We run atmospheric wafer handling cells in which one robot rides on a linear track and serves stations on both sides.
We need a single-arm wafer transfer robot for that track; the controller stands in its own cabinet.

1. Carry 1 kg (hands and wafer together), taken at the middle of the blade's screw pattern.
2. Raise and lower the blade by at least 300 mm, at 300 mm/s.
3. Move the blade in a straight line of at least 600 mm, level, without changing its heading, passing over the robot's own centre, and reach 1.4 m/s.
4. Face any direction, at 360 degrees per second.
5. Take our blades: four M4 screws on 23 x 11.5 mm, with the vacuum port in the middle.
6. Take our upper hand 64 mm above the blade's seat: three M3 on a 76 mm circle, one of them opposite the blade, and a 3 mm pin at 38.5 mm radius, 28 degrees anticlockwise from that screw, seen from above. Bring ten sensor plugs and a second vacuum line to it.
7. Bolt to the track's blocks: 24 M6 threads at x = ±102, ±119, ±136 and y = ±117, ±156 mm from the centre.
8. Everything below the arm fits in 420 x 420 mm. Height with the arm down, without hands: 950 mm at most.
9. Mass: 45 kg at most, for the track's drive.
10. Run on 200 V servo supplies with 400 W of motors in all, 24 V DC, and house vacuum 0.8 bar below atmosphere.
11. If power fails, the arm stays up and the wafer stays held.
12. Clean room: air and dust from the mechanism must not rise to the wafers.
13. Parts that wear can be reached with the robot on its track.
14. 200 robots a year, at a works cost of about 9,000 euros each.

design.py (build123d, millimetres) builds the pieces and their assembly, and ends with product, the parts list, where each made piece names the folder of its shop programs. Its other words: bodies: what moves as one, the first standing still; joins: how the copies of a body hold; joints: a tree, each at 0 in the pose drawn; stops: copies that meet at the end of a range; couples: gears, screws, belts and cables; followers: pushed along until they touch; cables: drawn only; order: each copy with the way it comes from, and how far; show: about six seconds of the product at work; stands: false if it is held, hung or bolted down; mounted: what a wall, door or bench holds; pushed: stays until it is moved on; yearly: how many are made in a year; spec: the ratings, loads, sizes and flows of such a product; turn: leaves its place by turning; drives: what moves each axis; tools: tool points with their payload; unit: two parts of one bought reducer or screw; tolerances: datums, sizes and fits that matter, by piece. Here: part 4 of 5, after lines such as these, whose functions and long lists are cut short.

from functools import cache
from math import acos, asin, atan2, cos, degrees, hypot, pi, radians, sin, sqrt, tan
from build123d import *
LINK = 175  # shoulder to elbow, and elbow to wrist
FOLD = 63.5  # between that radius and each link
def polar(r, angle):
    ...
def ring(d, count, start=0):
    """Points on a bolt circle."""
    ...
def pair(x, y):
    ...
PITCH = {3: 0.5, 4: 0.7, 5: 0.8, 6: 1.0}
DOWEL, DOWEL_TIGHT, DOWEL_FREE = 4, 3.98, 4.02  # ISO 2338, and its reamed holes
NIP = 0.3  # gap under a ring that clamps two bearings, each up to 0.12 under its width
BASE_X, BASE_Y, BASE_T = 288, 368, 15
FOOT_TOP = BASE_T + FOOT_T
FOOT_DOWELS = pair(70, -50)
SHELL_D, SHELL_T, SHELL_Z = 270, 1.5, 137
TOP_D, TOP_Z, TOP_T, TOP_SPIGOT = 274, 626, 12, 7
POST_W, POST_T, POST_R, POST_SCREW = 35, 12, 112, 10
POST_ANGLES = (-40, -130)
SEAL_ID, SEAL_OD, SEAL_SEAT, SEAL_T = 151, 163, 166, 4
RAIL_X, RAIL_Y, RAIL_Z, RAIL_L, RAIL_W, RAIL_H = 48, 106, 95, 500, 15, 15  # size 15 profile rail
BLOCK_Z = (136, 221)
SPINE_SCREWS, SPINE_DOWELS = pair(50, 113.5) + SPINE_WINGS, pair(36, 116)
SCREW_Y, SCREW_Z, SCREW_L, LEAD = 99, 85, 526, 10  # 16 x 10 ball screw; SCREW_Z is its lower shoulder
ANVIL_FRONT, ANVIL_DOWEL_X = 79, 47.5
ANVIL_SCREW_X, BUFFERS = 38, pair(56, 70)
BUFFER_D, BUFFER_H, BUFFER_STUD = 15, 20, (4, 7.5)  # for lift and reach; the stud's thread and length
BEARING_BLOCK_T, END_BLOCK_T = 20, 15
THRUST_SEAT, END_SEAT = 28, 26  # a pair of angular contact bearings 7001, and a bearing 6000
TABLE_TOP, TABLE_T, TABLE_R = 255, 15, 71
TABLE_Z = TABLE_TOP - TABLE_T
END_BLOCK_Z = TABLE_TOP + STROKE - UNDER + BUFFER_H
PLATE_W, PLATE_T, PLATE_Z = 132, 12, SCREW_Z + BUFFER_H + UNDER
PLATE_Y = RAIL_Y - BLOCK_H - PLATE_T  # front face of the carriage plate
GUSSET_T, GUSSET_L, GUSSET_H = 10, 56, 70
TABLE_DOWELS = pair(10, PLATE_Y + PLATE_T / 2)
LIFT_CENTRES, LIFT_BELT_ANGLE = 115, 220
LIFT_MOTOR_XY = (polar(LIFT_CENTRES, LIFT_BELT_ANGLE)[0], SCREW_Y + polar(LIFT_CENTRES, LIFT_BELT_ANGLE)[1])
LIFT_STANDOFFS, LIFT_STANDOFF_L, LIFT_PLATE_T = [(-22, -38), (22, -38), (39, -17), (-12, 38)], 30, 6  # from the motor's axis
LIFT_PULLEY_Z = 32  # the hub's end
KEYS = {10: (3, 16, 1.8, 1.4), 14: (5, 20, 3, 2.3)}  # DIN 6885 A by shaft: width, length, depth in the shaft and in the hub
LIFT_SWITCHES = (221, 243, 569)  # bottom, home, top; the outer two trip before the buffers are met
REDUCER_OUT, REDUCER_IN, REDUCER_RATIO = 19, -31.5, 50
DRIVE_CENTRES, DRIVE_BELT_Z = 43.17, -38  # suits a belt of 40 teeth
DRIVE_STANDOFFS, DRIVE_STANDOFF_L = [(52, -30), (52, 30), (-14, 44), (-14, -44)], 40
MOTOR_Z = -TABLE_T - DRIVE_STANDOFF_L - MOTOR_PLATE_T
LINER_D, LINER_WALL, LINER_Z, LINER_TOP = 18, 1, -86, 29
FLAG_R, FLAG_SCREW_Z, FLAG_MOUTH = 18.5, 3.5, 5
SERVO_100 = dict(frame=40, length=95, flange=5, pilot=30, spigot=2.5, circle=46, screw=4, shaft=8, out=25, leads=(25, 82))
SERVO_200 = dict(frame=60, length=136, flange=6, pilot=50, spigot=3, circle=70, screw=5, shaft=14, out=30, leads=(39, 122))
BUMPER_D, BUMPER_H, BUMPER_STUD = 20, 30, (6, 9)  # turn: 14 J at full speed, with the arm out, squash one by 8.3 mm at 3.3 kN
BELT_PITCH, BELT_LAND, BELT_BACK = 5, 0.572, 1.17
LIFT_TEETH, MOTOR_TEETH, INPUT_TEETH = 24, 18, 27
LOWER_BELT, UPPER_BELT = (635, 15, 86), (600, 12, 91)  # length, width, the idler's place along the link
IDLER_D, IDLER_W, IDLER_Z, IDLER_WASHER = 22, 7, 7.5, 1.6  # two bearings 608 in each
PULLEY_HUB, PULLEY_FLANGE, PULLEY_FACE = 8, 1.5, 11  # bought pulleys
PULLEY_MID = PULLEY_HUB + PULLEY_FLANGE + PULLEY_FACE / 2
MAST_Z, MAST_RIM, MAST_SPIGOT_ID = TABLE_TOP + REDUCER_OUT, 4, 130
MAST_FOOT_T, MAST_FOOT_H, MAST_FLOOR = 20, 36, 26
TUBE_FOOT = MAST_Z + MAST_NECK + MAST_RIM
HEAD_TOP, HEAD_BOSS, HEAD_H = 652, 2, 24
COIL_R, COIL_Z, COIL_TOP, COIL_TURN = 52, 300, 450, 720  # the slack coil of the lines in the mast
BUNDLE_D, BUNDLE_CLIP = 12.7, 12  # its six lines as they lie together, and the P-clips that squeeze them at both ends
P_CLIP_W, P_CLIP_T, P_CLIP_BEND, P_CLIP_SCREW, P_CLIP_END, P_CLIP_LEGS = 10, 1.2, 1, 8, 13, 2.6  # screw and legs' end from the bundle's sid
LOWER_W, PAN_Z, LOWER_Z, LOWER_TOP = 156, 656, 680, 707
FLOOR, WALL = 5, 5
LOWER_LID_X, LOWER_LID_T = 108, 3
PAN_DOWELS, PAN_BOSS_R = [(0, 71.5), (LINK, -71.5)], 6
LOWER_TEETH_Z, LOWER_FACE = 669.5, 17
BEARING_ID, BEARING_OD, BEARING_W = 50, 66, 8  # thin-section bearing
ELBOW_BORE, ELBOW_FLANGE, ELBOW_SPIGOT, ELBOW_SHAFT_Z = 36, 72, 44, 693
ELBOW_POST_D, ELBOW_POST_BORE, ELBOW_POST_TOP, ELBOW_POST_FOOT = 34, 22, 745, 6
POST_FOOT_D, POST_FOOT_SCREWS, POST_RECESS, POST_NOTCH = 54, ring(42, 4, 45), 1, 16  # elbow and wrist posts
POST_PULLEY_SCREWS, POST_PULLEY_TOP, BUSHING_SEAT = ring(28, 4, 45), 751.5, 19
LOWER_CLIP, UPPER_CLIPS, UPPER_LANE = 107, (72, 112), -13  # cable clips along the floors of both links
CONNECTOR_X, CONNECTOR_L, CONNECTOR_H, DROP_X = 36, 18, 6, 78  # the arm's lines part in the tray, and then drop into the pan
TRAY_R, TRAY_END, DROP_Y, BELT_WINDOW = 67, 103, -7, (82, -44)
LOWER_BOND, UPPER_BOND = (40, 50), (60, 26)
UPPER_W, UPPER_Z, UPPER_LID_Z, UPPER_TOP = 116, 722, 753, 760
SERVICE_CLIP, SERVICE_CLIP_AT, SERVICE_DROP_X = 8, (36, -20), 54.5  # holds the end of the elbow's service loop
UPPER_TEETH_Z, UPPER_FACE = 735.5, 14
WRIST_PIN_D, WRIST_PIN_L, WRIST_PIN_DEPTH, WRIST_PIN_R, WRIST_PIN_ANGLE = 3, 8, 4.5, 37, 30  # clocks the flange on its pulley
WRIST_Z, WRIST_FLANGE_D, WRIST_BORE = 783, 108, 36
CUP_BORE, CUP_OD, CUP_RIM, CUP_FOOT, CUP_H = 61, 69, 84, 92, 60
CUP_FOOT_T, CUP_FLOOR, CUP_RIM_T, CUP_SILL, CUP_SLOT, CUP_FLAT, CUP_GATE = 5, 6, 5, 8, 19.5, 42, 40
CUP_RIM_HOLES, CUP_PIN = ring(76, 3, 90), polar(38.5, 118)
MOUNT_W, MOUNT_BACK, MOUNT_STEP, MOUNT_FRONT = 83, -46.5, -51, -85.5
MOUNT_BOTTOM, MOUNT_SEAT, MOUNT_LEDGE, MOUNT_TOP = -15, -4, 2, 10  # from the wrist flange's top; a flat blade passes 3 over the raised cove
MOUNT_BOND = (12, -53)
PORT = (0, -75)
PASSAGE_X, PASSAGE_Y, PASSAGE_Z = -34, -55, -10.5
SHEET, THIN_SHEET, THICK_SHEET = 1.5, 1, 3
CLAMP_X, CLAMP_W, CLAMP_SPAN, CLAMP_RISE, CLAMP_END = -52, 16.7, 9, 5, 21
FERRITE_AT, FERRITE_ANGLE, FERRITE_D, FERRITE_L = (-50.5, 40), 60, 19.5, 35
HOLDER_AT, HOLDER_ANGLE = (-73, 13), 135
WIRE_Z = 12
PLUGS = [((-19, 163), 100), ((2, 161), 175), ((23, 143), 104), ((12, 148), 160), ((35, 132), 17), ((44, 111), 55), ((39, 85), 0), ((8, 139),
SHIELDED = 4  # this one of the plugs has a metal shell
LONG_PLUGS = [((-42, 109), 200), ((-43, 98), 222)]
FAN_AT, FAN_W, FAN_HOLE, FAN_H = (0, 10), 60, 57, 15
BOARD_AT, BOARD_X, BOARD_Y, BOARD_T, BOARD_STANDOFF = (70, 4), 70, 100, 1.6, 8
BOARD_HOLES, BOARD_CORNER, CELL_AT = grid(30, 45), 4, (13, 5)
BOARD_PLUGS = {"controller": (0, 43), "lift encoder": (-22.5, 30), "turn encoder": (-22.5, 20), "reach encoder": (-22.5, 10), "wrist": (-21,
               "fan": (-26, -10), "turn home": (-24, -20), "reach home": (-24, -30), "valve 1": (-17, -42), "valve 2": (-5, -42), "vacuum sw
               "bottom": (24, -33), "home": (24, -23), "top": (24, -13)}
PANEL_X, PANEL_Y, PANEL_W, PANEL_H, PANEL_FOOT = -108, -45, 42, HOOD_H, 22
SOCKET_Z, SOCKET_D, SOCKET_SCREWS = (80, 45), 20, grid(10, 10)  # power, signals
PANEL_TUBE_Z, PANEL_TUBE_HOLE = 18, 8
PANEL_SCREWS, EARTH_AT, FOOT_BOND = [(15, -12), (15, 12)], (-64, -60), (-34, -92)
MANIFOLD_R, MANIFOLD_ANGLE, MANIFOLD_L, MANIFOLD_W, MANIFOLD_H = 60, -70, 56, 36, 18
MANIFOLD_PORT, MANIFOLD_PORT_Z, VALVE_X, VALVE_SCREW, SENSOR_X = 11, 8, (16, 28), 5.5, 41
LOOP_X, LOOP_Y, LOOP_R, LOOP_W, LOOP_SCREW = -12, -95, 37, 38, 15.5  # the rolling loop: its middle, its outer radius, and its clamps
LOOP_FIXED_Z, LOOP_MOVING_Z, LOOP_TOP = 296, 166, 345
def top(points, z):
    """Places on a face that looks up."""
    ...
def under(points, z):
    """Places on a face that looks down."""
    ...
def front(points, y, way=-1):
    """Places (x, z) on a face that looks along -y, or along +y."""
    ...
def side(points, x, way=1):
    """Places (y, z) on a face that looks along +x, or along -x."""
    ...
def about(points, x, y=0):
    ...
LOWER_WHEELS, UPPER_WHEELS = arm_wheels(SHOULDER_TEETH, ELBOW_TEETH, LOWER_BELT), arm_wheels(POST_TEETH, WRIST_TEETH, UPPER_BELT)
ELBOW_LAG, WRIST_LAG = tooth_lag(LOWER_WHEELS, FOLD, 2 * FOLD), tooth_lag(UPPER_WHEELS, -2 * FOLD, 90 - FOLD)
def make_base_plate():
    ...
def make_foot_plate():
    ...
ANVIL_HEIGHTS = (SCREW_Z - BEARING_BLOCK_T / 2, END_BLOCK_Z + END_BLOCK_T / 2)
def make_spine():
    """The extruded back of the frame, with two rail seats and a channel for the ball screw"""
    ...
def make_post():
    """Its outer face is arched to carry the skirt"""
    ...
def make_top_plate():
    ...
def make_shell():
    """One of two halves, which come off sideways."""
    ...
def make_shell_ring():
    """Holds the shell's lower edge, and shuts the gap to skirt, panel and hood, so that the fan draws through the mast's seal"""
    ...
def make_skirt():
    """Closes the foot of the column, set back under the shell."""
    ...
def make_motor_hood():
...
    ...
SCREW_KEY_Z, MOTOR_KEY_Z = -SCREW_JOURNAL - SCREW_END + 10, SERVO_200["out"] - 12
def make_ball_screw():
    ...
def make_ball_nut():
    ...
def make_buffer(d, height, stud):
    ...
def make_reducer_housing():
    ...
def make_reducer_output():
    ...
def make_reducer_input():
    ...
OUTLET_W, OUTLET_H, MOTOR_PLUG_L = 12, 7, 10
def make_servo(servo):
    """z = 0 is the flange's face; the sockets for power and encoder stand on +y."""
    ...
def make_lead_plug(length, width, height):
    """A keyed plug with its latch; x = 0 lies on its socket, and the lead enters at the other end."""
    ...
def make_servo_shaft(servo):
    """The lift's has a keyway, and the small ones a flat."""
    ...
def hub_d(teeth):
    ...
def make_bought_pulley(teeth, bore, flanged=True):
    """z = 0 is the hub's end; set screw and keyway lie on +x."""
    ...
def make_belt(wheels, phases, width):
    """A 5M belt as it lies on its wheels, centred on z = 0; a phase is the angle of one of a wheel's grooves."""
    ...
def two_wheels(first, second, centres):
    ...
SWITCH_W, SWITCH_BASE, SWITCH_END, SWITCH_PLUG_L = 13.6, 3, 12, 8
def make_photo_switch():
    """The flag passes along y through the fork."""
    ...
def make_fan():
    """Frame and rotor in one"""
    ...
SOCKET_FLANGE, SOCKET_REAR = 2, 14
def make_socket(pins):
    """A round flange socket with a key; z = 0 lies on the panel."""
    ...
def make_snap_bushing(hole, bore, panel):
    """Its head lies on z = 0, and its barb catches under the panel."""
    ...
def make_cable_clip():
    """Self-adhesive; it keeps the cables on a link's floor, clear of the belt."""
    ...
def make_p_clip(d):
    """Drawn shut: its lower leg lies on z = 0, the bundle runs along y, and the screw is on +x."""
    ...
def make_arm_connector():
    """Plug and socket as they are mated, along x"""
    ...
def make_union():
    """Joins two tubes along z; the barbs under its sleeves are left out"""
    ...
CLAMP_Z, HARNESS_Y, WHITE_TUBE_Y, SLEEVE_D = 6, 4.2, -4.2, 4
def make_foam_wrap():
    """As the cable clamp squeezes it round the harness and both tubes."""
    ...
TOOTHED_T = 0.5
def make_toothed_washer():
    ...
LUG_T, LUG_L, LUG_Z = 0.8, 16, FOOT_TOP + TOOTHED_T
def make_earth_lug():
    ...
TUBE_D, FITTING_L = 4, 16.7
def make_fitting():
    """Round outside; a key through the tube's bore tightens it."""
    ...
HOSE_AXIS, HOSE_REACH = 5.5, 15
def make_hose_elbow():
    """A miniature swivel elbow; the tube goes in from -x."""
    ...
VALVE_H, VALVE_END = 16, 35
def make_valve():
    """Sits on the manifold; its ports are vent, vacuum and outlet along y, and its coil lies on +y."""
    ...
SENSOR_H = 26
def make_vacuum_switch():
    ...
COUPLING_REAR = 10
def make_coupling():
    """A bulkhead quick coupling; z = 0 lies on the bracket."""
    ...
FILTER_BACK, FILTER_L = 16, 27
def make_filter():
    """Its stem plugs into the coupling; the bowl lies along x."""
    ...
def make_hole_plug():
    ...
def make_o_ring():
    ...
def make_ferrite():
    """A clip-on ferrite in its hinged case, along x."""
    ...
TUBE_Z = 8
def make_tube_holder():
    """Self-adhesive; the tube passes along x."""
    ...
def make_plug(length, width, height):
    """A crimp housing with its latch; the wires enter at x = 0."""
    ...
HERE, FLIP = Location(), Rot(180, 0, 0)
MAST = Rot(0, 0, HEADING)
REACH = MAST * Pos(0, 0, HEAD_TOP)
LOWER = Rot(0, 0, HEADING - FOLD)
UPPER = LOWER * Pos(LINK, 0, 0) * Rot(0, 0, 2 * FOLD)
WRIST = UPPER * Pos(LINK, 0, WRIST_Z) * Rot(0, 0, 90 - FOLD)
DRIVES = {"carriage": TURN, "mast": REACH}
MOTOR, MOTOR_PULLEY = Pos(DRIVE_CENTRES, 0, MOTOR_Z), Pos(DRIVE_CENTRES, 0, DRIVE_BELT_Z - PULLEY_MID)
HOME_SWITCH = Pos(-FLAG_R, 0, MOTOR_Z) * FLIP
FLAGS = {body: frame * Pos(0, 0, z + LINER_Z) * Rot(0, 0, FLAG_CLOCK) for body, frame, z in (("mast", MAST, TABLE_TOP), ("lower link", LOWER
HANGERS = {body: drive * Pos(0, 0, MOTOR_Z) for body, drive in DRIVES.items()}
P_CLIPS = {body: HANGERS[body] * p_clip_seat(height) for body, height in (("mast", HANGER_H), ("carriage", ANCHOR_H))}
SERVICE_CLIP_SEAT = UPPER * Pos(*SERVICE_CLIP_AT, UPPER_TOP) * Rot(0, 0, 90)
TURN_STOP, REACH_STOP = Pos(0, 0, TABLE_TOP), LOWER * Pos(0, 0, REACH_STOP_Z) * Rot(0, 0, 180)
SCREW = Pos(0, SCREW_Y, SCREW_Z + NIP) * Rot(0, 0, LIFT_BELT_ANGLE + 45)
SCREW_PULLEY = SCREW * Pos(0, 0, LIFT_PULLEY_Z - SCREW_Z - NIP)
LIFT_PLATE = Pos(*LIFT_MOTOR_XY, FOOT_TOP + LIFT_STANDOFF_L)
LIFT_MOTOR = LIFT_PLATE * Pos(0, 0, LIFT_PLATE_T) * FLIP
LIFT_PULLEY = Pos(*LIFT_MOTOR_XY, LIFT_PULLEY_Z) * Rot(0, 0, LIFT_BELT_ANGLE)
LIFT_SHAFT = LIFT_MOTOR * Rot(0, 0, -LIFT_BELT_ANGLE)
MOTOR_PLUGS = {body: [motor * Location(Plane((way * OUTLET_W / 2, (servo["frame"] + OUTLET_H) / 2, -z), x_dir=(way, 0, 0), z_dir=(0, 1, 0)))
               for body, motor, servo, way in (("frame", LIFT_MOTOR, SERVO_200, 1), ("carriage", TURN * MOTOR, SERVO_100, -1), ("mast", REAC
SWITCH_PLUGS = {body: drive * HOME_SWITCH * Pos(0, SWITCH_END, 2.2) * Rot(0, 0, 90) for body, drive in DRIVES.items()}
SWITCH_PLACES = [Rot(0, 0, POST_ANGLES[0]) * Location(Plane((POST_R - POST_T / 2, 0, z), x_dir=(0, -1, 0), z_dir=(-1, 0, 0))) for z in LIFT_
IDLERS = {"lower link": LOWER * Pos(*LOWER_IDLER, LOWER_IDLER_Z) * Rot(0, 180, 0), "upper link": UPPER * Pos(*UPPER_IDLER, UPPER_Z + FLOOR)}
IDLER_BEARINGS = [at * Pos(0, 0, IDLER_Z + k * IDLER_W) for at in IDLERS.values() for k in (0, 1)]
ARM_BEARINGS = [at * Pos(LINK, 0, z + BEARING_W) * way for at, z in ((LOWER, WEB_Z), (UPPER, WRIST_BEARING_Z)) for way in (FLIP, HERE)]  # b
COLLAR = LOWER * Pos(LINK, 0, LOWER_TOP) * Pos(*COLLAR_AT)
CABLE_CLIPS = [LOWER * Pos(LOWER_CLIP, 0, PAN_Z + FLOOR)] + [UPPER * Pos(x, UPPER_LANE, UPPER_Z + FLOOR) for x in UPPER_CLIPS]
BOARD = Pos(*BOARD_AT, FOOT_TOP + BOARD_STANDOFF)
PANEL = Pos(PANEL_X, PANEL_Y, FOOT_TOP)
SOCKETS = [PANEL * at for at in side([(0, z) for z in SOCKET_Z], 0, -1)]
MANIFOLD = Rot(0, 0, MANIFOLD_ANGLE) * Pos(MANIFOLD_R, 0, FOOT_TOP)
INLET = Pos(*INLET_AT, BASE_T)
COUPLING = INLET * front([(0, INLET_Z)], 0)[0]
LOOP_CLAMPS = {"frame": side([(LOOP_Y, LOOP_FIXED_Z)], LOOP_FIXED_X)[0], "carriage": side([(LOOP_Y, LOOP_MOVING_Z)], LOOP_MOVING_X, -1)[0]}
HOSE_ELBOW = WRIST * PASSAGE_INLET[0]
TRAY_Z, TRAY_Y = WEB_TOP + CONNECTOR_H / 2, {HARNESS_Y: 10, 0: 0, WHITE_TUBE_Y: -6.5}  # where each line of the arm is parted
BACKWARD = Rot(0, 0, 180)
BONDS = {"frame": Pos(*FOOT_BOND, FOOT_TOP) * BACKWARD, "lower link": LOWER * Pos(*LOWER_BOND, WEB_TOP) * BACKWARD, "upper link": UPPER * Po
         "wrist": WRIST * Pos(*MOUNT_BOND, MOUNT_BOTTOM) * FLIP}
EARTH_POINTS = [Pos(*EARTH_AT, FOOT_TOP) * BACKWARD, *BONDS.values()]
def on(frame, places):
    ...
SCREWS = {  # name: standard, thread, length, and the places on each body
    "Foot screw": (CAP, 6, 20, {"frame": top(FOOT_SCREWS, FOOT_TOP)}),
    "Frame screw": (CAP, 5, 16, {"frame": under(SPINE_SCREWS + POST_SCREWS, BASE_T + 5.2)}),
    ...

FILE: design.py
DOWELS = {  # pressed into each of these, half their length deep
    "Spine-1": top(SPINE_DOWELS, FOOT_TOP), "Carriage plate-1": top(TABLE_DOWELS, TABLE_Z), "Lower link-1": on(LOWER, top(PAN_DOWELS, LOWER_Z)),
    "Base plate-1": top(FOOT_DOWELS, BASE_T), "Bearing block-1": front(pair(ANVIL_DOWEL_X, ANVIL_HEIGHTS[0]), RAIL_Y),
}


def screws(name):
    standard, m, length, places = SCREWS[name]
    return [at * make_screw(standard, m, length) for some in places.values() for at in some]


if __name__ == "__main__":
    assembly = Compound(children=[
        HERE * make_base_plate(),  # Base plate-1
        Pos(0, 0, BASE_T) * make_foot_plate(),  # Foot plate-1
        Pos(0, 0, FOOT_TOP) * make_spine(),  # Spine-1
        *[Rot(0, 0, angle) * Pos(POST_R, 0, FOOT_TOP) * make_post() for angle in POST_ANGLES],  # Post
        Pos(0, 0, TOP_Z) * make_top_plate(),  # Top plate-1
        *[Pos(0, 0, SHELL_Z) * Rot(0, 0, turn) * make_shell() for turn in (0, 180)],  # Shell
        Pos(0, 0, SHELL_Z) * make_shell_ring(),  # Shell ring-1
        Pos(0, 0, FOOT_TOP) * make_skirt(),  # Skirt-1
        Pos(0, 0, FOOT_TOP) * make_motor_hood(),  # Motor hood-1
        Pos(0, 0, TOP_Z + TOP_T - SEAL_T) * make_mast_seal(),  # Mast seal-1
        Pos(0, 0, TOP_Z + TOP_T) * make_seal_retainer(),  # Seal retainer-1
        *[at * Pos(0, 0, -7) * make_ring(0, DOWEL, 14, 0.4) for places in DOWELS.values() for at in places],  # Dowel

        *[Pos(x, RAIL_Y, RAIL_Z) * make_rail() for x in (-RAIL_X, RAIL_X)],  # Rail
        *[Pos(x, RAIL_Y, z) * make_rail_block() for x in (-RAIL_X, RAIL_X) for z in BLOCK_Z],  # Rail block
        Pos(0, SCREW_Y, SCREW_Z - BEARING_BLOCK_T) * make_bearing_block(),  # Bearing block-1
        Pos(0, SCREW_Y, SCREW_Z + NIP) * make_bearing_cap(),  # Bearing cap-1
        Pos(0, SCREW_Y, END_BLOCK_Z) * make_end_block(),  # End block-1
        *[at * make_buffer(BUFFER_D, BUFFER_H, BUFFER_STUD) for at in top(BUFFERS, SCREW_Z) + under(BUFFERS, END_BLOCK_Z) + on(REACH_STOP, BUFFER_SEATS)],  # Buffer
        SCREW * make_ball_screw(),  # Ball screw-1
        Pos(0, SCREW_Y, TABLE_TOP) * make_ball_nut(),  # Ball nut-1
        *[SCREW * Pos(0, 0, z) * make_ring(17.6, THRUST_SEAT, 8) for z in (-16, -8)],  # Thrust bearing outer ring
        *[SCREW * Pos(0, 0, z) * make_ring(12, 17.1, 8) for z in (-16, -8)],  # Thrust bearing inner ring
        SCREW * Pos(0, 0, SCREW_L) * make_ring(15.6, END_SEAT, 8),  # End bearing outer ring-1
        SCREW * Pos(0, 0, SCREW_L) * make_ring(10, 15.1, 8),  # End bearing inner ring-1
        SCREW * Pos(0, 0, SCREW_L + 8) * make_circlip(),  # Circlip-1
        SCREW * Pos(0, 0, -24) * make_screw_spacer(),  # Screw spacer-1
        SCREW * Pos(0, 0, -30) * make_thin_nut(),  # Bearing nut, thread lock-1
        SCREW * Pos(0, 0, SCREW_KEY_Z) * make_key(10),  # Screw key-1
        SCREW_PULLEY * make_bought_pulley(LIFT_TEETH, 10, flanged=False),  # Screw pulley-1
        *[at * make_standoff(4, LIFT_STANDOFF_L) for at in top(about(LIFT_STANDOFFS, *LIFT_MOTOR_XY), FOOT_TOP)],  # Lift standoff
        LIFT_PLATE * make_lift_motor_plate(),  # Lift motor plate-1
        LIFT_MOTOR * make_servo(SERVO_200),  # Lift motor-1
        LIFT_SHAFT * make_servo_shaft(SERVO_200),  # Lift motor shaft-1
        LIFT_SHAFT * Pos(0, 0, MOTOR_KEY_Z) * make_key(SERVO_200["shaft"]),  # Motor key-1
        LIFT_PULLEY * make_bought_pulley(LIFT_TEETH, SERVO_200["shaft"]),  # Lift motor pulley-1
        Pos(0, SCREW_Y, LIFT_PULLEY_Z + PULLEY_MID) * Rot(0, 0, LIFT_BELT_ANGLE) * make_belt(two_wheels(LIFT_TEETH, LIFT_TEETH, LIFT_CENTRES), (0, 0), 9),  # Lift belt-1
        *[at * make_photo_switch() for at in SWITCH_PLACES + [drive * HOME_SWITCH for drive in DRIVES.values()]],  # Photo switch
        *[at * make_lead_plug(SWITCH_PLUG_L, 8, 4) for at in SWITCH_PLUGS.values()],  # Switch plug
        *[at * make_lead_plug(MOTOR_PLUG_L, OUTLET_W - 1, OUTLET_H - 0.6) for plugs in MOTOR_PLUGS.values() for at in plugs],  # Motor plug

        Pos(0, PLATE_Y + PLATE_T, PLATE_Z) * Rot(90, 0, 0) * make_carriage_plate(),  # Carriage plate-1
        *[Location(Plane((x - GUSSET_T / 2, PLATE_Y, TABLE_Z), x_dir=(0, -1, 0), z_dir=(1, 0, 0))) * make_gusset() for x in (-RAIL_X, RAIL_X)],  # Gusset
        Pos(0, 0, TABLE_Z) * make_carriage_table(),  # Carriage table-1
        Pos(0, 0, TABLE_Z) * Rot(0, 0, POST_ANGLES[0]) * make_lift_flag(),  # Lift flag-1
        Pos(0, 0, TABLE_TOP) * make_stop_ring(),  # Stop ring-1
        TURN_STOP * make_turn_stop(),  # Turn stop-1
        *[at * make_buffer(BUMPER_D, BUMPER_H, BUMPER_STUD) for at in on(TURN_STOP, BUMPER_SEATS)],  # Bumper
        HANGERS["carriage"] * make_cable_anchor(),  # Cable anchor-1

        *[drive * make_reducer_housing() for drive in DRIVES.values()],  # Reducer housing
        *[at * make_reducer_output() for at in (MAST * Pos(0, 0, TABLE_TOP), LOWER * Pos(0, 0, HEAD_TOP))],  # Reducer output
        *[drive * make_reducer_input() for drive in DRIVES.values()],  # Reducer input
        *[drive * Pos(0, 0, INPUT_PULLEY_Z) * make_input_pulley() for drive in DRIVES.values()],  # Input pulley
        *[drive * at * make_standoff(4, DRIVE_STANDOFF_L) for drive in DRIVES.values() for at in under(DRIVE_STANDOFFS, -TABLE_T)],  # Drive standoff
        *[drive * Pos(0, 0, MOTOR_Z) * make_motor_plate() for drive in DRIVES.values()],  # Motor plate
        *[drive * MOTOR * make_servo(SERVO_100) for drive in DRIVES.values()],  # Servo motor
        *[drive * MOTOR * make_servo_shaft(SERVO_100) for drive in DRIVES.values()],  # Servo motor shaft
        *[drive * MOTOR_PULLEY * make_bought_pulley(MOTOR_TEETH, SERVO_100["shaft"]) for drive in DRIVES.values()],  # Motor pulley
        *[drive * Pos(0, 0, DRIVE_BELT_Z) * make_belt(two_wheels(INPUT_TEETH, MOTOR_TEETH, DRIVE_CENTRES), (0, 0), 9) for drive in DRIVES.values()],  # Drive belt
        *[at * make_cable_liner() for at in FLAGS.values()],  # Cable liner
        *[at * make_home_flag() for at in FLAGS.values()],  # Home flag

        MAST * Pos(0, 0, MAST_Z) * make_mast_foot(),  # Mast foot-1
        MAST * Pos(0, 0, MAST_Z + MAST_FLOOR) * make_liner_bush(),  # Liner bush-1
        MAST * Pos(0, 0, TUBE_FOOT) * make_mast_tube(),  # Mast tube-1
        REACH * make_mast_head(),  # Mast head-1
        REACH * Pos(0, 0, -HEAD_BOSS) * make_shoulder_pulley(),  # Shoulder pulley-1
        HANGERS["mast"] * make_cable_hanger(),  # Cable hanger-1
        *[at * make_p_clip(BUNDLE_CLIP) for at in P_CLIPS.values()],  # P-clip

        LOWER * Pos(0, 0, HEAD_TOP + REDUCER_OUT) * make_shoulder_shaft(),  # Shoulder shaft-1
        LOWER * Pos(0, 0, LOWER_Z) * make_lower_link(),  # Lower link-1
        LOWER * Pos(0, 0, PAN_Z) * make_lower_link_pan(),  # Lower link pan-1
        LOWER * Pos(0, 0, LOWER_TOP - LOWER_LID_T) * make_lower_link_lid(),  # Lower link lid-1
        REACH_STOP * make_reach_stop(),  # Reach stop-1
        COLLAR * make_stop_collar(),  # Stop collar-1
        LOWER * Pos(LINK, 0, LOWER_TOP) * make_elbow_ring(),  # Elbow ring-1
        LOWER * Pos(LINK, 0, ELBOW_POST_Z) * make_elbow_post(),  # Elbow post-1
        LOWER * Pos(LINK, 0, UPPER_TEETH_Z) * make_post_pulley(),  # Post pulley-1
        LOWER * Pos(LINK, 0, POST_PULLEY_TOP) * make_snap_bushing(BUSHING_SEAT, 15.9, POST_PULLEY_TOP - ELBOW_POST_TOP),  # Snap bushing-1
        *[at * make_cable_clip() for at in CABLE_CLIPS],  # Cable clip
        LOWER * Pos(CONNECTOR_X, TRAY_Y[HARNESS_Y], TRAY_Z) * make_arm_connector(),  # Arm connector-1
        *[LOWER * at * make_union() for at in side([(TRAY_Y[y], TRAY_Z) for y in (0, WHITE_TUBE_Y)], CONNECTOR_X)],  # Tube union
        LOWER * Pos(0, 0, LOWER_TEETH_Z + LOWER_FACE / 2) * make_belt(LOWER_WHEELS, (FOLD, 2 * FOLD - ELBOW_LAG), LOWER_BELT[1]),  # Lower belt-1
        *[at * make_arm_bearing_ring(BALL_CIRCLE + 0.6 * BALL_D, BEARING_OD) for at in ARM_BEARINGS],  # Arm bearing outer ring
        *[at * make_arm_bearing_balls() for at in ARM_BEARINGS],  # Arm bearing balls
        *[at * make_arm_bearing_ring(BEARING_ID, BALL_CIRCLE - 0.6 * BALL_D) for at in ARM_BEARINGS],  # Arm bearing inner ring
        *[at * make_idler_bracket() for at in IDLERS.values()],  # Idler bracket
        *[at * Pos(0, 0, ROLLER_Z) * make_idler_roller() for at in IDLERS.values()],  # Idler roller
        *[at * make_ring(8, 12.5, IDLER_W) for at in IDLER_BEARINGS],  # Idler bearing inner ring
        *[at * make_ring(13, IDLER_D, IDLER_W) for at in IDLER_BEARINGS],  # Idler bearing outer ring
        *[at * Pos(0, 0, ROLLER_Z + ROLLER_GROOVE_Z) * make_idler_circlip() for at in IDLERS.values()],  # Idler circlip
        *[at * Pos(0, 0, IDLER_Z + 2 * IDLER_W) * make_ring(4.3, 12, IDLER_WASHER, 0) for at in IDLERS.values()],  # Idler washer

        UPPER * Pos(0, 0, ELBOW_SHAFT_Z) * make_elbow_shaft(),  # Elbow shaft-1
        UPPER * Pos(0, 0, LOWER_TEETH_Z) * Rot(0, 0, -ELBOW_LAG) * make_elbow_pulley(),  # Elbow pulley-1
        UPPER * Pos(0, 0, UPPER_Z) * make_upper_link(),  # Upper link-1
        UPPER * Pos(0, 0, UPPER_LID_Z) * make_upper_link_lid(),  # Upper link lid-1
        UPPER * Pos(0, 0, UPPER_TOP) * make_raised_cover(),  # Raised cover-1
        SERVICE_CLIP_SEAT * make_p_clip(SERVICE_CLIP),  # Service loop clip-1
        UPPER * Pos(LINK, 0, WRIST_POST_Z) * make_wrist_post(),  # Wrist post-1
        UPPER * Pos(LINK, 0, WRIST_BEARING_TOP) * make_wrist_clamp_ring(),  # Wrist clamp ring-1
        UPPER * Pos(0, 0, UPPER_TEETH_Z + UPPER_FACE / 2) * make_belt(UPPER_WHEELS, (-2 * FOLD, 90 - FOLD - WRIST_LAG), UPPER_BELT[1]),  # Upper belt-1

        WRIST * Pos(0, 0, UPPER_TEETH_Z - WRIST_Z) * Rot(0, 0, -WRIST_LAG) * make_wrist_pulley(),  # Wrist pulley-1
        WRIST * make_wrist_flange(),  # Wrist flange-1
        WRIST * Pos(*polar(WRIST_PIN_R, WRIST_PIN_ANGLE), -FLANGE_H - WRIST_PIN_L / 2) * make_ring(0, WRIST_PIN_D, WRIST_PIN_L),  # Flange pin-1
        WRIST * make_wrist_cup(),  # Wrist cup-1
        WRIST * Pos(*CUP_PIN, CUP_H - CUP_RIM_T) * make_ring(0, 3, 8),  # Rim pin-1
        WRIST * make_blade_mount(),  # Blade mount-1
        HOSE_ELBOW * make_hose_elbow(),  # Hose elbow-1
        WRIST * Pos(*PORT, MOUNT_SEAT - 0.4) * make_o_ring(),  # O-ring-1
        WRIST * Pos(0, 0, CUP_FLOOR) * make_centre_plate(),  # Centre plate-1
        WRIST * Pos(0, 0, CUP_FLOOR + SHEET) * make_hole_plug(),  # Hole plug-1
        WRIST * Pos(CLAMP_X + 11, 0, 0) * make_foam_wrap(),  # Foam wrap-1
        WRIST * Pos(0, 0, CUP_FOOT_T) * make_cable_clamp(),  # Cable clamp-1
        WRIST * make_side_plate(),  # Side plate-1
        WRIST * make_side_guard(),  # Side guard-1
        WRIST * Pos(*HOLDER_AT, SHEET) * Rot(0, 0, HOLDER_ANGLE) * make_tube_holder(),  # Tube holder-1
        WRIST * Pos(*FERRITE_AT, SHEET + FERRITE_D / 2) * Rot(0, 0, FERRITE_ANGLE) * make_ferrite(),  # Ferrite-1
        *[WRIST * Pos(*root, WIRE_Z) * Rot(0, 0, heading) * make_plug(11, 8, 5) for root, heading in PLUGS[:SHIELDED] + PLUGS[SHIELDED + 1:]],  # Plug
        WRIST * Pos(*PLUGS[SHIELDED][0], WIRE_Z) * Rot(0, 0, PLUGS[SHIELDED][1]) * make_plug(11, 8, 6),  # Shielded plug-1
        *[WRIST * Pos(*root, WIRE_Z) * Rot(0, 0, heading) * make_plug(22, 8.5, 6) for root, heading in LONG_PLUGS],  # Long plug

        Pos(*FAN_AT, FOOT_TOP) * make_fan(),  # Fan-1
        *[at * make_standoff(3, BOARD_STANDOFF) for at in top(about(BOARD_HOLES, *BOARD_AT), FOOT_TOP)],  # Board standoff

        BOARD * make_junction_board(),  # Junction board-1
        PANEL * make_socket_panel(),  # Socket panel-1
        SOCKETS[0] * make_socket(12),  # Power socket-1
        SOCKETS[1] * make_socket(34),  # Signal socket-1
        PANEL * side([(0, PANEL_TUBE_Z)], 0, -1)[0] * make_snap_bushing(PANEL_TUBE_HOLE, 4.8, THICK_SHEET),  # Tube bushing-1
        *[at * make_toothed_washer() for at in EARTH_POINTS],  # Toothed washer
        *[at * Pos(0, 0, TOOTHED_T) * make_earth_lug() for at in EARTH_POINTS],  # Earth lug
        HERE * make_loop_guide(),  # Loop guide-1
        Pos(0, 0, TABLE_Z) * make_loop_bracket(),  # Loop bracket-1
        *[at * make_loop_clamp() for at in LOOP_CLAMPS.values()],  # Loop clamp
        MANIFOLD * make_valve_manifold(),  # Valve manifold-1
        MANIFOLD * Pos(VALVE_X[0], 0, MANIFOLD_H) * make_valve(),  # Valve-1
        MANIFOLD * Pos(VALVE_X[1], 0, MANIFOLD_H) * BACKWARD * make_valve(),  # Spare valve-1
        MANIFOLD * Pos(SENSOR_X, MANIFOLD_PORT, MANIFOLD_H) * make_vacuum_switch(),  # Vacuum switch-1
        *[at * make_fitting() for at in on(MANIFOLD, MANIFOLD_PORTS)],  # Fitting
        INLET * make_inlet_bracket(),  # Inlet bracket-1
        COUPLING * make_coupling(),  # Coupling-1
        COUPLING * Pos(0, 0, -THICK_SHEET - 6) * make_thin_nut(),  # Lock nut-1
        COUPLING * Pos(0, 0, -COUPLING_REAR) * make_filter(),  # Filter-1

        *screws("Foot screw"),  # Foot screw
        *screws("Frame screw"),  # Frame screw
        *screws("Top plate screw"),  # Top plate screw
        *screws("Spine top screw"),  # Spine top screw
        *screws("Shell screw"),  # Shell screw
        *screws("Ring screw"),  # Ring screw
        *screws("Skirt screw"),  # Skirt screw
        *screws("Hood screw"),  # Hood screw
        *screws("Retainer screw"),  # Retainer screw
        *screws("Rail screw"),  # Rail screw
        *screws("Bearing block screw"),  # Bearing block screw
        *screws("End block screw"),  # End block screw
        *screws("Bearing cap screw"),  # Bearing cap screw
        *screws("Lift motor screw"),  # Lift motor screw
        *screws("Lift plate screw"),  # Lift plate screw
        *screws("Pulley set screw, thread lock"),  # Pulley set screw, thread lock
        *screws("Switch screw"),  # Switch screw
        *screws("Block screw"),  # Block screw
        *screws("Gusset screw"),  # Gusset screw
        *screws("Table screw"),  # Table screw
        *screws("Ball nut screw"),  # Ball nut screw
        *screws("Lift flag screw"),  # Lift flag screw
        *screws("Turn stop screw, thread lock"),  # Turn stop screw, thread lock
        *screws("Reach stop screw, thread lock"),  # Reach stop screw, thread lock
        *screws("Stop screw"),  # Stop screw
        *screws("Reducer screw"),  # Reducer screw
        *screws("Input pulley screw, thread lock"),  # Input pulley screw, thread lock
        *screws("Motor screw"),  # Motor screw
        *screws("Motor plate screw"),  # Motor plate screw
        *screws("Flag set screw, thread lock"),  # Flag set screw, thread lock
        *screws("Mast foot screw"),  # Mast foot screw
        *screws("Mast screw"),  # Mast screw
        *screws("Hanger screw, thread lock"),  # Hanger screw, thread lock
        *screws("P-clip screw, thread lock"),  # P-clip screw, thread lock
        *screws("Shoulder pulley screw"),  # Shoulder pulley screw
        *screws("Shoulder screw"),  # Shoulder screw
        *screws("Pan screw"),  # Pan screw
        *screws("Lower lid screw"),  # Lower lid screw
        *screws("Elbow ring screw"),  # Elbow ring screw
        *screws("Post screw"),  # Post screw
        *screws("Post pulley screw, thread lock"),  # Post pulley screw, thread lock
        *screws("Idler screw, thread lock"),  # Idler screw, thread lock
        *screws("Lower idler lock screw"),  # Lower idler lock screw
        *screws("Upper idler lock screw"),  # Upper idler lock screw
        *screws("Idler jack screw, thread lock"),  # Idler jack screw, thread lock
        *screws("Elbow pulley screw, thread lock"),  # Elbow pulley screw, thread lock
        *screws("Elbow flange screw"),  # Elbow flange screw
        *screws("Wrist clamp screw"),  # Wrist clamp screw
        *screws("Upper lid screw"),  # Upper lid screw
        *screws("Cover screw"),  # Cover screw
        *screws("Wrist flange screw, thread lock"),  # Wrist flange screw, thread lock
        *screws("Cup screw"),  # Cup screw
        *screws("Cable clamp screw"),  # Cable clamp screw
        *screws("Blade mount screw"),  # Blade mount screw
        *screws("Side screw"),  # Side screw
        *screws("Centre plate screw"),  # Centre plate screw
        *screws("Front plug, thread sealant"),  # Front plug, thread sealant
        *screws("Side plug, thread sealant"),  # Side plug, thread sealant
        *screws("Fan screw"),  # Fan screw
        *screws("Board screw"),  # Board screw
        *screws("Panel screw"),  # Panel screw
        *screws("Socket screw"),  # Socket screw
        *screws("Earth screw"),  # Earth screw
        *screws("Bond screw"),  # Bond screw
        *screws("Manifold screw"),  # Manifold screw
        *screws("Valve screw"),  # Valve screw
        *screws("Inlet screw"),  # Inlet screw
        *screws("Loop bracket screw, thread lock"),  # Loop bracket screw, thread lock
        *screws("Loop guide screw, thread lock"),  # Loop guide screw, thread lock
        *screws("Loop clamp screw"),  # Loop clamp screw
    ])


# ================================================================ cables and tubes
def spot(frame, x, y, z):
    return (frame * Pos(x, y, z)).position


def way(body, frame, *corners):
    return [(body, spot(frame, *corner)) for corner in corners]


def cable(d, finish, *ways):
    """Runs straight from corner to corner, and takes each at a radius of three diameters or more."""
    corners = [corner for some in ways for corner in some]
    runs = [(b - a).normalized() for (_, a), (_, b) in zip(corners, corners[1:])]
    through = [(*corners[0], runs[0])]
    for (body, at), before, after in zip(corners[1:], runs, runs[1:]):
        back = 3.03 * d * tan(radians(before.get_angle(after)) / 2)
        through += [(body, at - before * back, before), (body, at + after * back, after)] if back > 0.3 else [(body, at, after)]
    through.append((*corners[-1], runs[-1]))
    return {"d": d, "finish": finish, "through": [[body, list(at), list(heading)] for body, at, heading in through]}


def lead(d, finish, body, frame, corners):
    """Lies in a smooth curve through its points."""
    points = [spot(frame, *corner) for corner in corners]
    headings = [((at - before).normalized() * (after - at).length + (after - at).normalized() * (at - before).length).normalized() for before, at, after in zip(points, points[1:], points[2:])]
    headings = [(points[1] - points[0]).normalized()] + headings + [(points[-1] - points[-2]).normalized()]
    return {"d": d, "finish": finish, "through": [[body, list(at), list(heading)] for at, heading in zip(points, headings)]}


def joined(first, *others):
    return {**first, "through": first["through"] + [point for other in others for point in other["through"][1:]]}


def lane(k):
    """The radius and the y of a line in the rolling loop, which is two flat clean-room bands: five thick cables welded side by side, and nested in it two thin ones and two tubes."""
    if k < 5:
        return LOOP_R - 2.5, LOOP_Y + 10 - 5 * k
    return LOOP_R - (OVER_CABLES - 1.5 if k < 7 else OVER_TUBES - TUBE_D / 2), LOOP_Y + 7.5 - 5 * (k - 5)


def from_board(plug, z, pin=0):
    x, y = BOARD_PLUGS[plug]
    return way("frame", BOARD, (x + pin, y, BOARD_T), (x + pin, y, z - FOOT_TOP - BOARD_STANDOFF))


def loop(k, z_in, z_out, direct=False):
    """Up through the fixed clamp, over, and down through the clamp on the carriage."""
    r, y = lane(k)
    arch = [(LOOP_X - x, y, LOOP_TOP + z) for x, z in ring(2 * r / cos(pi / 8), 8, 22.5)[:4]]
    return (way("frame", HERE, *([] if direct else [(0, y, z_in)]), (LOOP_X - r, y, z_in), (LOOP_X - r, y, LOOP_FIXED_Z), *arch[:2])
            + way("carriage", HERE, *arch[2:], (LOOP_X + r, y, LOOP_MOVING_Z), (LOOP_X + r, y, z_out)))


def coil_middle(t):
    """The axis of the bundle in the mast: out to the wall, twice round, and back to the middle."""
    return Vector(*polar(COIL_R * sin(pi * t) ** 2, COIL_TURN * t**2 * (3 - 2 * t)), COIL_Z + (COIL_TOP - COIL_Z) * (t + 0.08 * sin(2 * pi * t)))


BUNDLE = [polar((BUNDLE_D - d) / 2, angle) for d, angle in ((5, -55), (5, 23), (5, 101), (4, 165), (4, 217), (3, 257))]  # motor, encoder, harness, two tubes, home switch


def in_coil(k, t):
    """The place of the k-th of the bundle's six lines."""
    u, v = BUNDLE[k]
    along = (coil_middle(t + 0.001) - coil_middle(t - 0.001)).normalized()
    across = along.cross(Vector(*polar(1, COIL_TURN * t**2 * (3 - 2 * t)))).normalized()
    return coil_middle(t) + across.cross(along) * u + across * v


def through_mast(d, finish, k, z, below, above):
    """In at a height, up through the carriage's P-clip and the liner, round the slack coil, which winds and unwinds as the mast turns, and through the mast's P-clip."""
    foot, head, count = in_coil(k, 0), in_coil(k, 1), 32
    first = cable(d, finish, below, way("carriage", HERE, (foot.X, foot.Y, z), (foot.X, foot.Y, TABLE_TOP + LINER_Z)))
    turns = [["mast", list(in_coil(k, n / count)), list((in_coil(k, n / count + 0.001) - in_coil(k, n / count - 0.001)).normalized())] for n in range(count)]
    last = cable(d, finish, way("mast", HERE, tuple(head), (head.X, head.Y, COIL_TOP + 20)), above)
    return {**first, "through": first["through"] + turns + last["through"]}


def to_tray(y):
    """From the mast up the shoulder's liner, to the connector or a union under the lower link's lid."""
    return (way("mast", MAST, (0, 1.1 * y, HEAD_TOP - 130), (0, 1.1 * y, HEAD_TOP + LINER_Z))
            + way("lower link", LOWER, (0, 1.1 * y, HEAD_TOP + 5), (0, 1.1 * y, TRAY_Z), (CONNECTOR_X - 10, TRAY_Y[y], TRAY_Z), (CONNECTOR_X + (0 if y == HARNESS_Y else 6), TRAY_Y[y], TRAY_Z)))


SERVICE_Z, SERVICE_PITCH, SERVICE_START, FLARE_LAG = UPPER_TOP + 2.3, 4.2, 133, 30  # the three lines lie one over another; where their spiral starts
SERVICE_LAYERS = {WHITE_TUBE_Y: (0, 210, 130), 0: (1, -30, 55), HARNESS_Y: (2, 90, -20)}  # each line's layer, and its angles in the clip and in the post
FLARE = [(5.6, -327, -26.3), (5.7, -294, -21.2), (5.8, -264, -15.9), (5.6, -227, -11.4), (6.4, -180, -7.9), (8.6, -144, -5.5), (11.3, -115, -3.3), (13.7, -91, -1.6), (15.8, -67, -0.4), (17.4, -33, 0)]  # radius, angle, height
SERVICE_LOOP = [(17.5, 0), (17.5, 45), (18, 90), (19, 135), (21, 180), (24, 225), (26, 270), (27.5, 315), (33, 360), (36, 405), (33, 450), (28, 495)]  # radius, angle


def service_loop(y):
    """Out of the elbow's post in a helix, and on in a spiral that winds and unwinds on the lid like a clock spring."""
    layer = SERVICE_LAYERS[y][0]
    z, lag = SERVICE_Z + layer * SERVICE_PITCH, layer * FLARE_LAG
    return [(*polar(r, SERVICE_START + angle - lag), z + rise) for r, angle, rise in FLARE] + [(*polar(r, SERVICE_START + angle - lag * max(0, 1 - angle / 180)), z) for r, angle in SERVICE_LOOP]


def arm(y, finish, *end):
    """From the tray through the elbow's post and the service loop, down from its clip inside the belt, and through the wrist to the clamp on the cup's foot."""
    pan, floor, (clip_x, clip_y) = PAN_Z + FLOOR + 2.6, UPPER_Z + FLOOR + 2.2, SERVICE_CLIP_AT
    u, v = polar(TUBE_D / sqrt(3), SERVICE_LAYERS[y][1])
    clip_z, lane = UPPER_TOP + P_CLIP_T + SERVICE_CLIP / 2 + v, UPPER_LANE + y
    post = [(*polar(y, 90 - 2 * FOLD), z) for z in (pan + 20, pan + 30)] + [(*polar(4.5, SERVICE_LAYERS[y][2]), pan + 55)]
    held = [(clip_x + way * P_CLIP_W / 2, clip_y + u, clip_z) for way in (-1, 1)]
    spiral = service_loop(y)
    beside = (clip_x - 20, clip_y - 5 + 1.2 * u, (spiral[-1][2] + clip_z) / 2)  # the middle line comes down beside the lowest
    return joined(
        cable(TUBE_D, finish, way("lower link", LOWER, (CONNECTOR_X + CONNECTOR_L - (0 if y == HARNESS_Y else 6), TRAY_Y[y], TRAY_Z), (DROP_X - 16, TRAY_Y[y], TRAY_Z), (DROP_X, 1.3 * y + DROP_Y, TRAY_Z),
                                  (DROP_X, y + DROP_Y, pan), (98, y, pan), (122, y, pan), (145, y, pan - POST_RECESS), (LINK, y, pan - POST_RECESS), (LINK, y, pan + 20))),
        lead(TUBE_D, finish, "upper link", UPPER, post + spiral + [beside] + held),
        cable(TUBE_D, finish, way("upper link", UPPER, held[1], (SERVICE_DROP_X + 1.2 * v, clip_y + u, clip_z), (SERVICE_DROP_X + 1.2 * v, lane, floor), (122, lane, floor), (141, y, floor), (LINK + 9, y, floor - POST_RECESS / 2), (LINK + 4, y, floor + 22)),
              way("wrist", WRIST, (-6, y, -13), (-6, y, CLAMP_Z), *end)))


def to_bond(body, *corners, start=()):
    """A tail of the harness's earth core, from its corners in the frame of the lug."""
    return cable(WIRE_D, EARTH, start, way(body, BONDS[body], *corners, (-LUG_L, 0, TOOTHED_T + 2)))


def from_socket(socket, y, z, x):
    rear = PANEL_X + SOCKET_REAR
    return way("frame", HERE, *[(u, PANEL_Y + y, FOOT_TOP + SOCKET_Z[socket] + z) for u in (rear, x)])


def to_motor(body, outlet, *corners):
    """Ends in a motor's power (0) or encoder (1) plug; corners are measured from the back of the plug, as (along, out from the motor, up)."""
    plug = MOTOR_PLUGS[body][outlet]
    return [(body, spot(plug, MOTOR_PLUG_L + along, 0, out) + Vector(0, 0, up)) for along, out, up in [*corners, (0, 0, 0)]]


def to_home_switch(body, drop):
    return way(body, SWITCH_PLUGS[body], (SWITCH_PLUG_L + 10, 0, drop), (SWITCH_PLUG_L + 10, 0, 0), (SWITCH_PLUG_L, 0, 0))


def to_lift_switch(k, plug):
    x, z = 20 + 3.2 * k, FOOT_TOP + 45 + 4 * k - LIFT_SWITCHES[k]
    return from_board(plug, FOOT_TOP + 45 + 4 * k) + way("frame", SWITCH_PLACES[k], (x, z, 1.6), (x, 4, 1.6), (SWITCH_W / 2, 4, 1.6))


def from_manifold(y, z):
    return way("frame", MANIFOLD, (-2, y, MANIFOLD_PORT_Z), (-FITTING_L - 13, y, MANIFOLD_PORT_Z), (-FITTING_L - 13, y, z - FOOT_TOP))


WIRE_D = 1.2
VALVE_LEADS = [(52, [(VALVE_X[0], VALVE_END + 8), (VALVE_X[0], VALVE_END)]),  # height, and the way over the manifold
               (47, [(50.5, 22), (50.5, 0), (38, -20), (38, -VALVE_END - 8), (VALVE_X[1], -VALVE_END - 8), (VALVE_X[1], -VALVE_END)])]
BLACK, GREY, ORANGE, WHITE_TUBE, BLUE_TUBE = "black rubber", "grey plastic", "orange plastic", "white plastic", "#6fa3bd plastic"
RED, GREEN, WHITE, EARTH = "#a02838 plastic", "#3f9468 plastic", "white plastic", "#8fb020 plastic"
WIRE_TRUNK = [(-39, 59), (-27, 74), (-13, 80)]
WIRE_BRANCHES = [  # to each plug: its way from the trunk, and its wires
    ([(3, 82), (20, 95), (20, 118), (12, 137), (0, 149), (-14, 156)], (GREEN, BLACK)),
    ([(4, 81), (22, 95), (28, 118), (25, 138), (18, 156), (9, 160)], (WHITE, GREEN)),
    ([(3, 81), (19, 92), (26, 112), (25, 134)], (RED, BLACK)),
    ([(3, 81), (18, 93), (24, 117), (22, 137), (17, 146)], (RED, RED)),
    ([(2, 80), (17, 86), (31, 99), (32, 116), (28, 126), (31, 131)], (BLACK, GREEN)),
    ([(2, 80), (16, 85), (29, 94), (40, 105)], (RED, WHITE)),
    ([(1, 79), (14, 83), (24, 85), (33, 85)], (RED, GREEN)),
    ([(-3, 88), (0, 102), (0, 125), (0, 141), (4, 147), (8, 144)], (RED, GREEN)),
    ([(-7, 88), (-13, 100), (-24, 110), (-35, 111)], (RED, BLACK, WHITE)),
    ([(-9, 87), (-17, 97), (-28, 103), (-38, 102)], (GREEN, BLACK, WHITE)),
]


def wrist_wires():
    """The harness ends under the clamp; its cores pass the ferrite and part to the plugs."""
    wires, ferrite_z = [], SHEET + FERRITE_D / 2
    ferrite = [about([polar(s * (FERRITE_L / 2 + 1), FERRITE_ANGLE)], *FERRITE_AT)[0] for s in (-1, 1)]
    for (root, heading), (branch, colours) in zip(PLUGS + LONG_PLUGS, WIRE_BRANCHES):
        for k, colour in enumerate(colours):
            u, v = polar(0.68 * sqrt(len(wires) + 0.5), 137.5 * len(wires))  # its place in the bundle
            beside = polar(1.5 * (2 * k - len(colours) + 1) / (len(colours) - 1 or 1), heading + 90)
            corners = [(CLAMP_X + 4, HARNESS_Y + u / 2, CLAMP_Z + v / 2), (CLAMP_X - 2, HARNESS_Y + u / 2, CLAMP_Z + v / 2), (-62 + u / 2, 12 + u / 2, 9 + v)]
            corners += [(*about([polar(u, FERRITE_ANGLE - 90)], *at)[0], ferrite_z + v) for at in ferrite + WIRE_TRUNK[1:]]
            corners += [(*about([beside], *at)[0], WIRE_Z + v * (1 - (n + 1) / len(branch))) for n, at in enumerate(branch)]
            wires.append(lead(WIRE_D, colour, "wrist", WRIST, corners + [(*about([beside], *root)[0], WIRE_Z)]))
    return wires


# Electrics. The controller has a cabinet of its own, with the servo amplifiers, the stop button and its contactors.
#   Power socket, 12 pins, 250 V 5 A: three motors at 200 V, 3 phases each, earth, and the brake's 24 V.
#     Lift motor 200 W, 1.5 A, 4.6 A peak, 6 x 0.3 mm2 with its brake (24 V, 0.3 A, holds without current).
#     Turn and reach motors 100 W, 0.9 A, 2.8 A peak, 4 x 0.3 mm2. The stop button cuts all three and drops the brake.
#     Earth goes to its own screw and toothed washer on the foot plate, and in each motor's cable to carriage and mast.
#   Signal socket, 34 pins, to the junction board: 24 V 0.5 A from the controller, through the board's fuse.
#     5 V 0.5 A, made on the board: three absolute encoders, each on a serial pair, with a 3.6 V backup cell on the board.
#       Each pair keeps its own screen from encoder to amplifier: on a pin of its header, of the controller's header and of the socket.
#       These screens, and the one round the whole cable, meet in the board's frame ground, which its four spacers bond to the foot plate.
#     two valves, 0.04 A, each on a MOSFET of the board; the fan, 0.07 A; the wrist harness, 12 cores, for the ten plugs of the hand's sensors.
#   A 13th core of that harness drains static charge: its tails are screwed to foot plate, lower link, upper link and blade mount.
#   Vacuum: coupling, filter, manifold. Valve 1, to the blade's port (white), is open without current, so the wafer stays held when power fails;
#     it vents only while its coil is on. Valve 2, to the hand's free tube (blue), is shut without current, so that tube can't leak the vacuum away.
#   Twist: the turn's 380 deg go into the coil in the mast, between a P-clip on the carriage and one on the mast; it is laid at the middle of the range.
#     The elbow's 340 deg go into the service loop, a spiral of 250 mm that makes one turn with the arm out ahead, and two with it out behind.
#     In the arm the harness is loose fine-stranded cores in a PTFE sleeve, which slide on each other as they twist.
WHITE_TUBE_END = [(-58, WHITE_TUBE_Y, CLAMP_Z), (-70, -4, 4.5), (-81, -10, 4), (-86.5, -21, 1), (-84.5, -32, -5), (-75, -39.5, -9)]
BOND_END = [(CLAMP_X + 4, HARNESS_Y, CLAMP_Z), (CLAMP_X - 1, 3, CLAMP_Z + 2.5), (-60, -1, 9), (-71, -1, 5), (-83, -8, 4.5), (-89, -21, 2.6), (-87, -32, -6), (-76, -41.5, -11.5), (-55, -50, -17), (-30, MOUNT_BOND[1], -17.5)]
CABLES = [
    cable(5, ORANGE, from_socket(0, 5.5, 0, -56), to_motor("frame", 0, (16, 0, 0))),
    cable(5, ORANGE, from_socket(0, -1, 5, -54), loop(0, 110, 132, True), to_motor("carriage", 0, (62, 0, -38), (22, 0, 0))),
    through_mast(5, ORANGE, 0, 126, from_socket(0, -1, -5, -60) + loop(1, 100, 126, True), to_motor("mast", 0, (20, -19, -55), (17, 0, -25), (17, 0, 0))),
    cable(2.5, EARTH, from_socket(0, -6, 0, -72), way("frame", HERE, (-72, EARTH_AT[1], 60), (EARTH_AT[0] + 26, EARTH_AT[1], 50), (EARTH_AT[0] + 26, EARTH_AT[1], LUG_Z + 2), (EARTH_AT[0] + LUG_L, EARTH_AT[1], LUG_Z + 2))),
    cable(7, BLACK, from_socket(1, 0, 0, -35), way("frame", HERE, (20, BOARD_AT[1] + BOARD_PLUGS["controller"][1], 70)), from_board("controller", 70)[::-1]),
    cable(5, BLACK, from_board("lift encoder", 82), way("frame", HERE, (-20, -26, 82), (-48, -22, 82), (-48, -20, 140)), to_motor("frame", 1, (16, 0, 0))),
    cable(5, BLACK, from_board("turn encoder", 76), loop(2, 76, 120), to_motor("carriage", 1, (62, 0, 7), (22, 0, 0))),
    through_mast(5, BLACK, 1, 114, from_board("reach encoder", 70) + loop(3, 70, 114), to_motor("mast", 1, (16, 0, 0))),
    through_mast(5, GREY, 2, 108, from_board("wrist", 64) + loop(4, 64, 108), to_tray(HARNESS_Y)),
    arm(HARNESS_Y, GREY, (CLAMP_X + 4, HARNESS_Y, CLAMP_Z)),
    to_bond("frame", (-LUG_L - 8, 0, 60 - FOOT_TOP), (-LUG_L - 8, 0, TOOTHED_T + 2), start=from_board("wrist", 60, -3.5)),
    to_bond("lower link", (LOWER_BOND[0] - CONNECTOR_X - CONNECTOR_L, LOWER_BOND[1] - 14, 3), (-LUG_L - 6, LOWER_BOND[1] - 14, 3), (-LUG_L - 6, 0, TOOTHED_T + 2)),
    to_bond("upper link", (UPPER_LANE + HARNESS_Y + SLEEVE_D / 2 - UPPER_BOND[1], 0, 3.5)),
    lead(WIRE_D, WHITE, "wrist", WRIST, BOND_END + [(MOUNT_BOND[0] - LUG_L, MOUNT_BOND[1], MOUNT_BOTTOM - TOOTHED_T - 2)]),
    cable(3, GREY, from_board("turn home", 94), loop(5, 94, 150), way("carriage", HERE, (16, -68, 150)), to_home_switch("carriage", 42.8)),
    through_mast(3, GREY, 5, 143.5, from_board("reach home", 90) + loop(6, 90, 143.5), way("mast", MAST, (4, -15, 495), (-FLAG_R, -17, 515)) + to_home_switch("mast", 45)),
    *[cable(3, GREY, to_lift_switch(k, plug)) for k, plug in enumerate(("bottom", "home", "top"))],
    cable(2.5, BLACK, from_board("fan", 48), way("frame", HERE, (FAN_W / 2 - 2, FAN_AT[1] - 15, 48), (FAN_W / 2 - 2, FAN_AT[1] - 15, FOOT_TOP + FAN_H))),
    *[cable(1.5, colour, from_board(plug, z + pin, pin), way("frame", MANIFOLD, *[(x, y, z + pin - FOOT_TOP) for x, y in corners]))
      for plug, (z, corners) in zip(("valve 1", "valve 2"), VALVE_LEADS) for colour, pin in ((RED, -1.25), (BLACK, 1.25))],
    *[cable(1.5, colour, from_board("vacuum switch", 82 + pin, pin), way("frame", MANIFOLD, *[(SENSOR_X + pin, MANIFOLD_PORT, z) for z in (82 + pin - FOOT_TOP, MANIFOLD_H + SENSOR_H)]))
      for colour, pin in ((RED, -2.5), (BLACK, 0), (WHITE, 2.5))],
    cable(TUBE_D, WHITE_TUBE, way("frame", COUPLING, *[(x, 0, -COUPLING_REAR - FILTER_BACK) for x in (FILTER_L - 10, FILTER_L + 14)]),
          way("frame", PANEL, (-23, 0, PANEL_TUBE_Z), (30, 0, PANEL_TUBE_Z), (65, 10, 32)), from_manifold(0, 58)[::-1]),
    through_mast(TUBE_D, WHITE_TUBE, 4, 140.5, from_manifold(MANIFOLD_PORT, 81) + loop(7, 81, 140.5), to_tray(WHITE_TUBE_Y)),
    through_mast(TUBE_D, BLUE_TUBE, 3, 136.5, from_manifold(-MANIFOLD_PORT, 86) + loop(8, 86, 136.5), to_tray(0)),
    joined(arm(WHITE_TUBE_Y, WHITE_TUBE, (CLAMP_X, WHITE_TUBE_Y, CLAMP_Z)),
           lead(TUBE_D, WHITE_TUBE, "wrist", WRIST, [(CLAMP_X, WHITE_TUBE_Y, CLAMP_Z), *WHITE_TUBE_END] + [(x, MOUNT_BACK + HOSE_AXIS, PASSAGE_Z) for x in (-63, PASSAGE_X - HOSE_REACH - 5, PASSAGE_X - HOSE_REACH + 8)])),
    joined(arm(0, BLUE_TUBE, (CLAMP_X, 0, CLAMP_Z)),
           lead(TUBE_D, BLUE_TUBE, "wrist", WRIST, [(CLAMP_X, 0, CLAMP_Z), (-66, 6, TUBE_Z)] + [(*at, TUBE_Z) for at in (HOLDER_AT, (-80, 20), (-92, 38), (-101, 71), (-100, 110), (-85, 136), (-59, 146), (-24, 140), (8, 125), (33, 116))])),
    *wrist_wires(),
]


# ================================================================ product
ALUMINIUM, SHEET_ALUMINIUM, STAINLESS, ACETAL = "aluminium 6061-T6", "aluminium 5052-H32", "stainless steel 304", "acetal (POM)"
MADE = {
    (ALUMINIUM, "aluminium"): [
        "Base plate", "Foot plate", "Spine", "Post", "Top plate", "Bearing block", "End block", "Bearing cap", "Lift motor plate", "Carriage plate", "Gusset", "Carriage table",
        "Motor plate", "Input pulley", "Home flag", "Stop ring", "Turn stop", "Reach stop", "Mast foot", "Mast tube", "Mast head", "Shoulder pulley", "Lower link", "Lower link pan", "Lower link lid", "Elbow ring",
        "Elbow pulley", "Idler bracket", "Idler roller", "Upper link", "Upper link lid", "Raised cover", "Post pulley", "Wrist clamp ring", "Wrist pulley", "Wrist flange", "Wrist cup", "Blade mount", "Valve manifold"],
    (SHEET_ALUMINIUM, "aluminium"): ["Shell", "Shell ring", "Motor hood", "Side plate", "Side guard"],
    (STAINLESS, "polished stainless steel"): ["Skirt"],
    (STAINLESS, "stainless steel"): [
        "Seal retainer", "Screw spacer", "Lift flag", "Cable liner", "Stop collar", "Shoulder shaft", "Elbow shaft", "Elbow post", "Wrist post", "Centre plate", "Cable clamp",
        "Socket panel", "Loop guide", "Loop bracket", "Cable hanger", "Cable anchor"],
    (STAINLESS, "black paint"): ["Inlet bracket"],
    (ACETAL, "white plastic"): ["Mast seal", "Loop clamp", "Liner bush"],
    ("FR4", "green plastic"): ["Junction board"],
}


def bought(name, material, finish, grams, threads=(), **more):
    return {"bought": name, "material": material, "finish": finish, "grams": grams, **({"threads": list(threads)} if threads else {}), **more}


def thread(m, start, end, male=False, pitch=None):
    return {"male": male, "d": m, "pitch": pitch or PITCH[m], "from": list(start), "to": list(end)}


def standoff(m, length, grams):
    return bought(f"nickel-plated brass spacer bolt M{m}, {length} high, stud and tapped end", "brass", "nickel", grams,
                  [thread(m, (0, 0, 0), (0, 0, -STUD), True), thread(m, (0, 0, length), (0, 0, length - 2 * m))])


def pulley(teeth, bore, grams, more=""):
    root = bore / 2 + (KEYS[bore][3] if bore in KEYS else 0)
    return bought(f"timing pulley HTD 5M, {teeth} teeth, 9 mm belt, bore {bore}{more}", "aluminium 6061", "aluminium", grams, [thread(4, (root, 0, PULLEY_HUB / 2), (hub_d(teeth) / 2, 0, PULLEY_HUB / 2))])


def belt(length, width, material="rubber"):
    return bought(f"timing belt round-tooth 5 mm, {width} wide, endless, {length} long, {length // BELT_PITCH} teeth", material, "black rubber", round(0.0034 * length * width), flexible=True)


def buffer(d, height, stud, grams):
    m, length = stud
    return bought(f"rubber buffer {d} x {height}, one stud M{m}", URETHANE, "black rubber", grams, [thread(m, (0, 0, 0), (0, 0, -length), True)])


def p_clip(d, grams):
    return bought(f"nylon P-clip {d} mm, {P_CLIP_W} wide, M4, black", "pa6", "black plastic", grams, flexible=True)


def key(shaft, grams):
    width, length, _, _ = KEYS[shaft]
    return bought(f"parallel key DIN6885 A {width} x {width} x {length}", "steel C45", "bright steel", grams)


ARM_BELT = "polyurethane rubber, aramid cord"
URETHANE = "polyurethane rubber, 90 shore a"
REDUCER = "strain wave reducer, hollow unit 20, 50 to 1, 25 N m, bore 21"
BALL_SCREW = f"ball screw and nut 16 x {LEAD}, thread {SCREW_L} long, 10.8 kN"
RAIL = f"profile rail and carriage 15, standard, {RAIL_L} long, 11.4 kN"
ARM_BEARING = "thin section bearing 50 x 66 x 8, angular, of a matched back-to-back (DB) pair with 200 N preload, two shields, clean-room grease, 5 kN"  # clamping both rings solid sets the preload
THRUST_BEARING = "angular contact ball bearing 7001, 12 x 28 x 8, 30 deg, of a matched face-to-face (DF) pair 16 -0.2 wide with 100 N preload, sealed, clean-room grease, 5.4 kN"
LIFT_SERVO = "AC servo motor 200 V 200 W, 0.64 N m, 3000 rpm, 60 flange, with 24 V brake and absolute encoder"
SERVO = "AC servo motor 200 V 100 W, 0.32 N m, 3000 rpm (5000 at most), 40 flange, with absolute encoder"
BOUGHT = {
    "Dowel": {"bought": "ISO2338 4x14"},
    "Rim pin": {"bought": "ISO2338 3x8"},
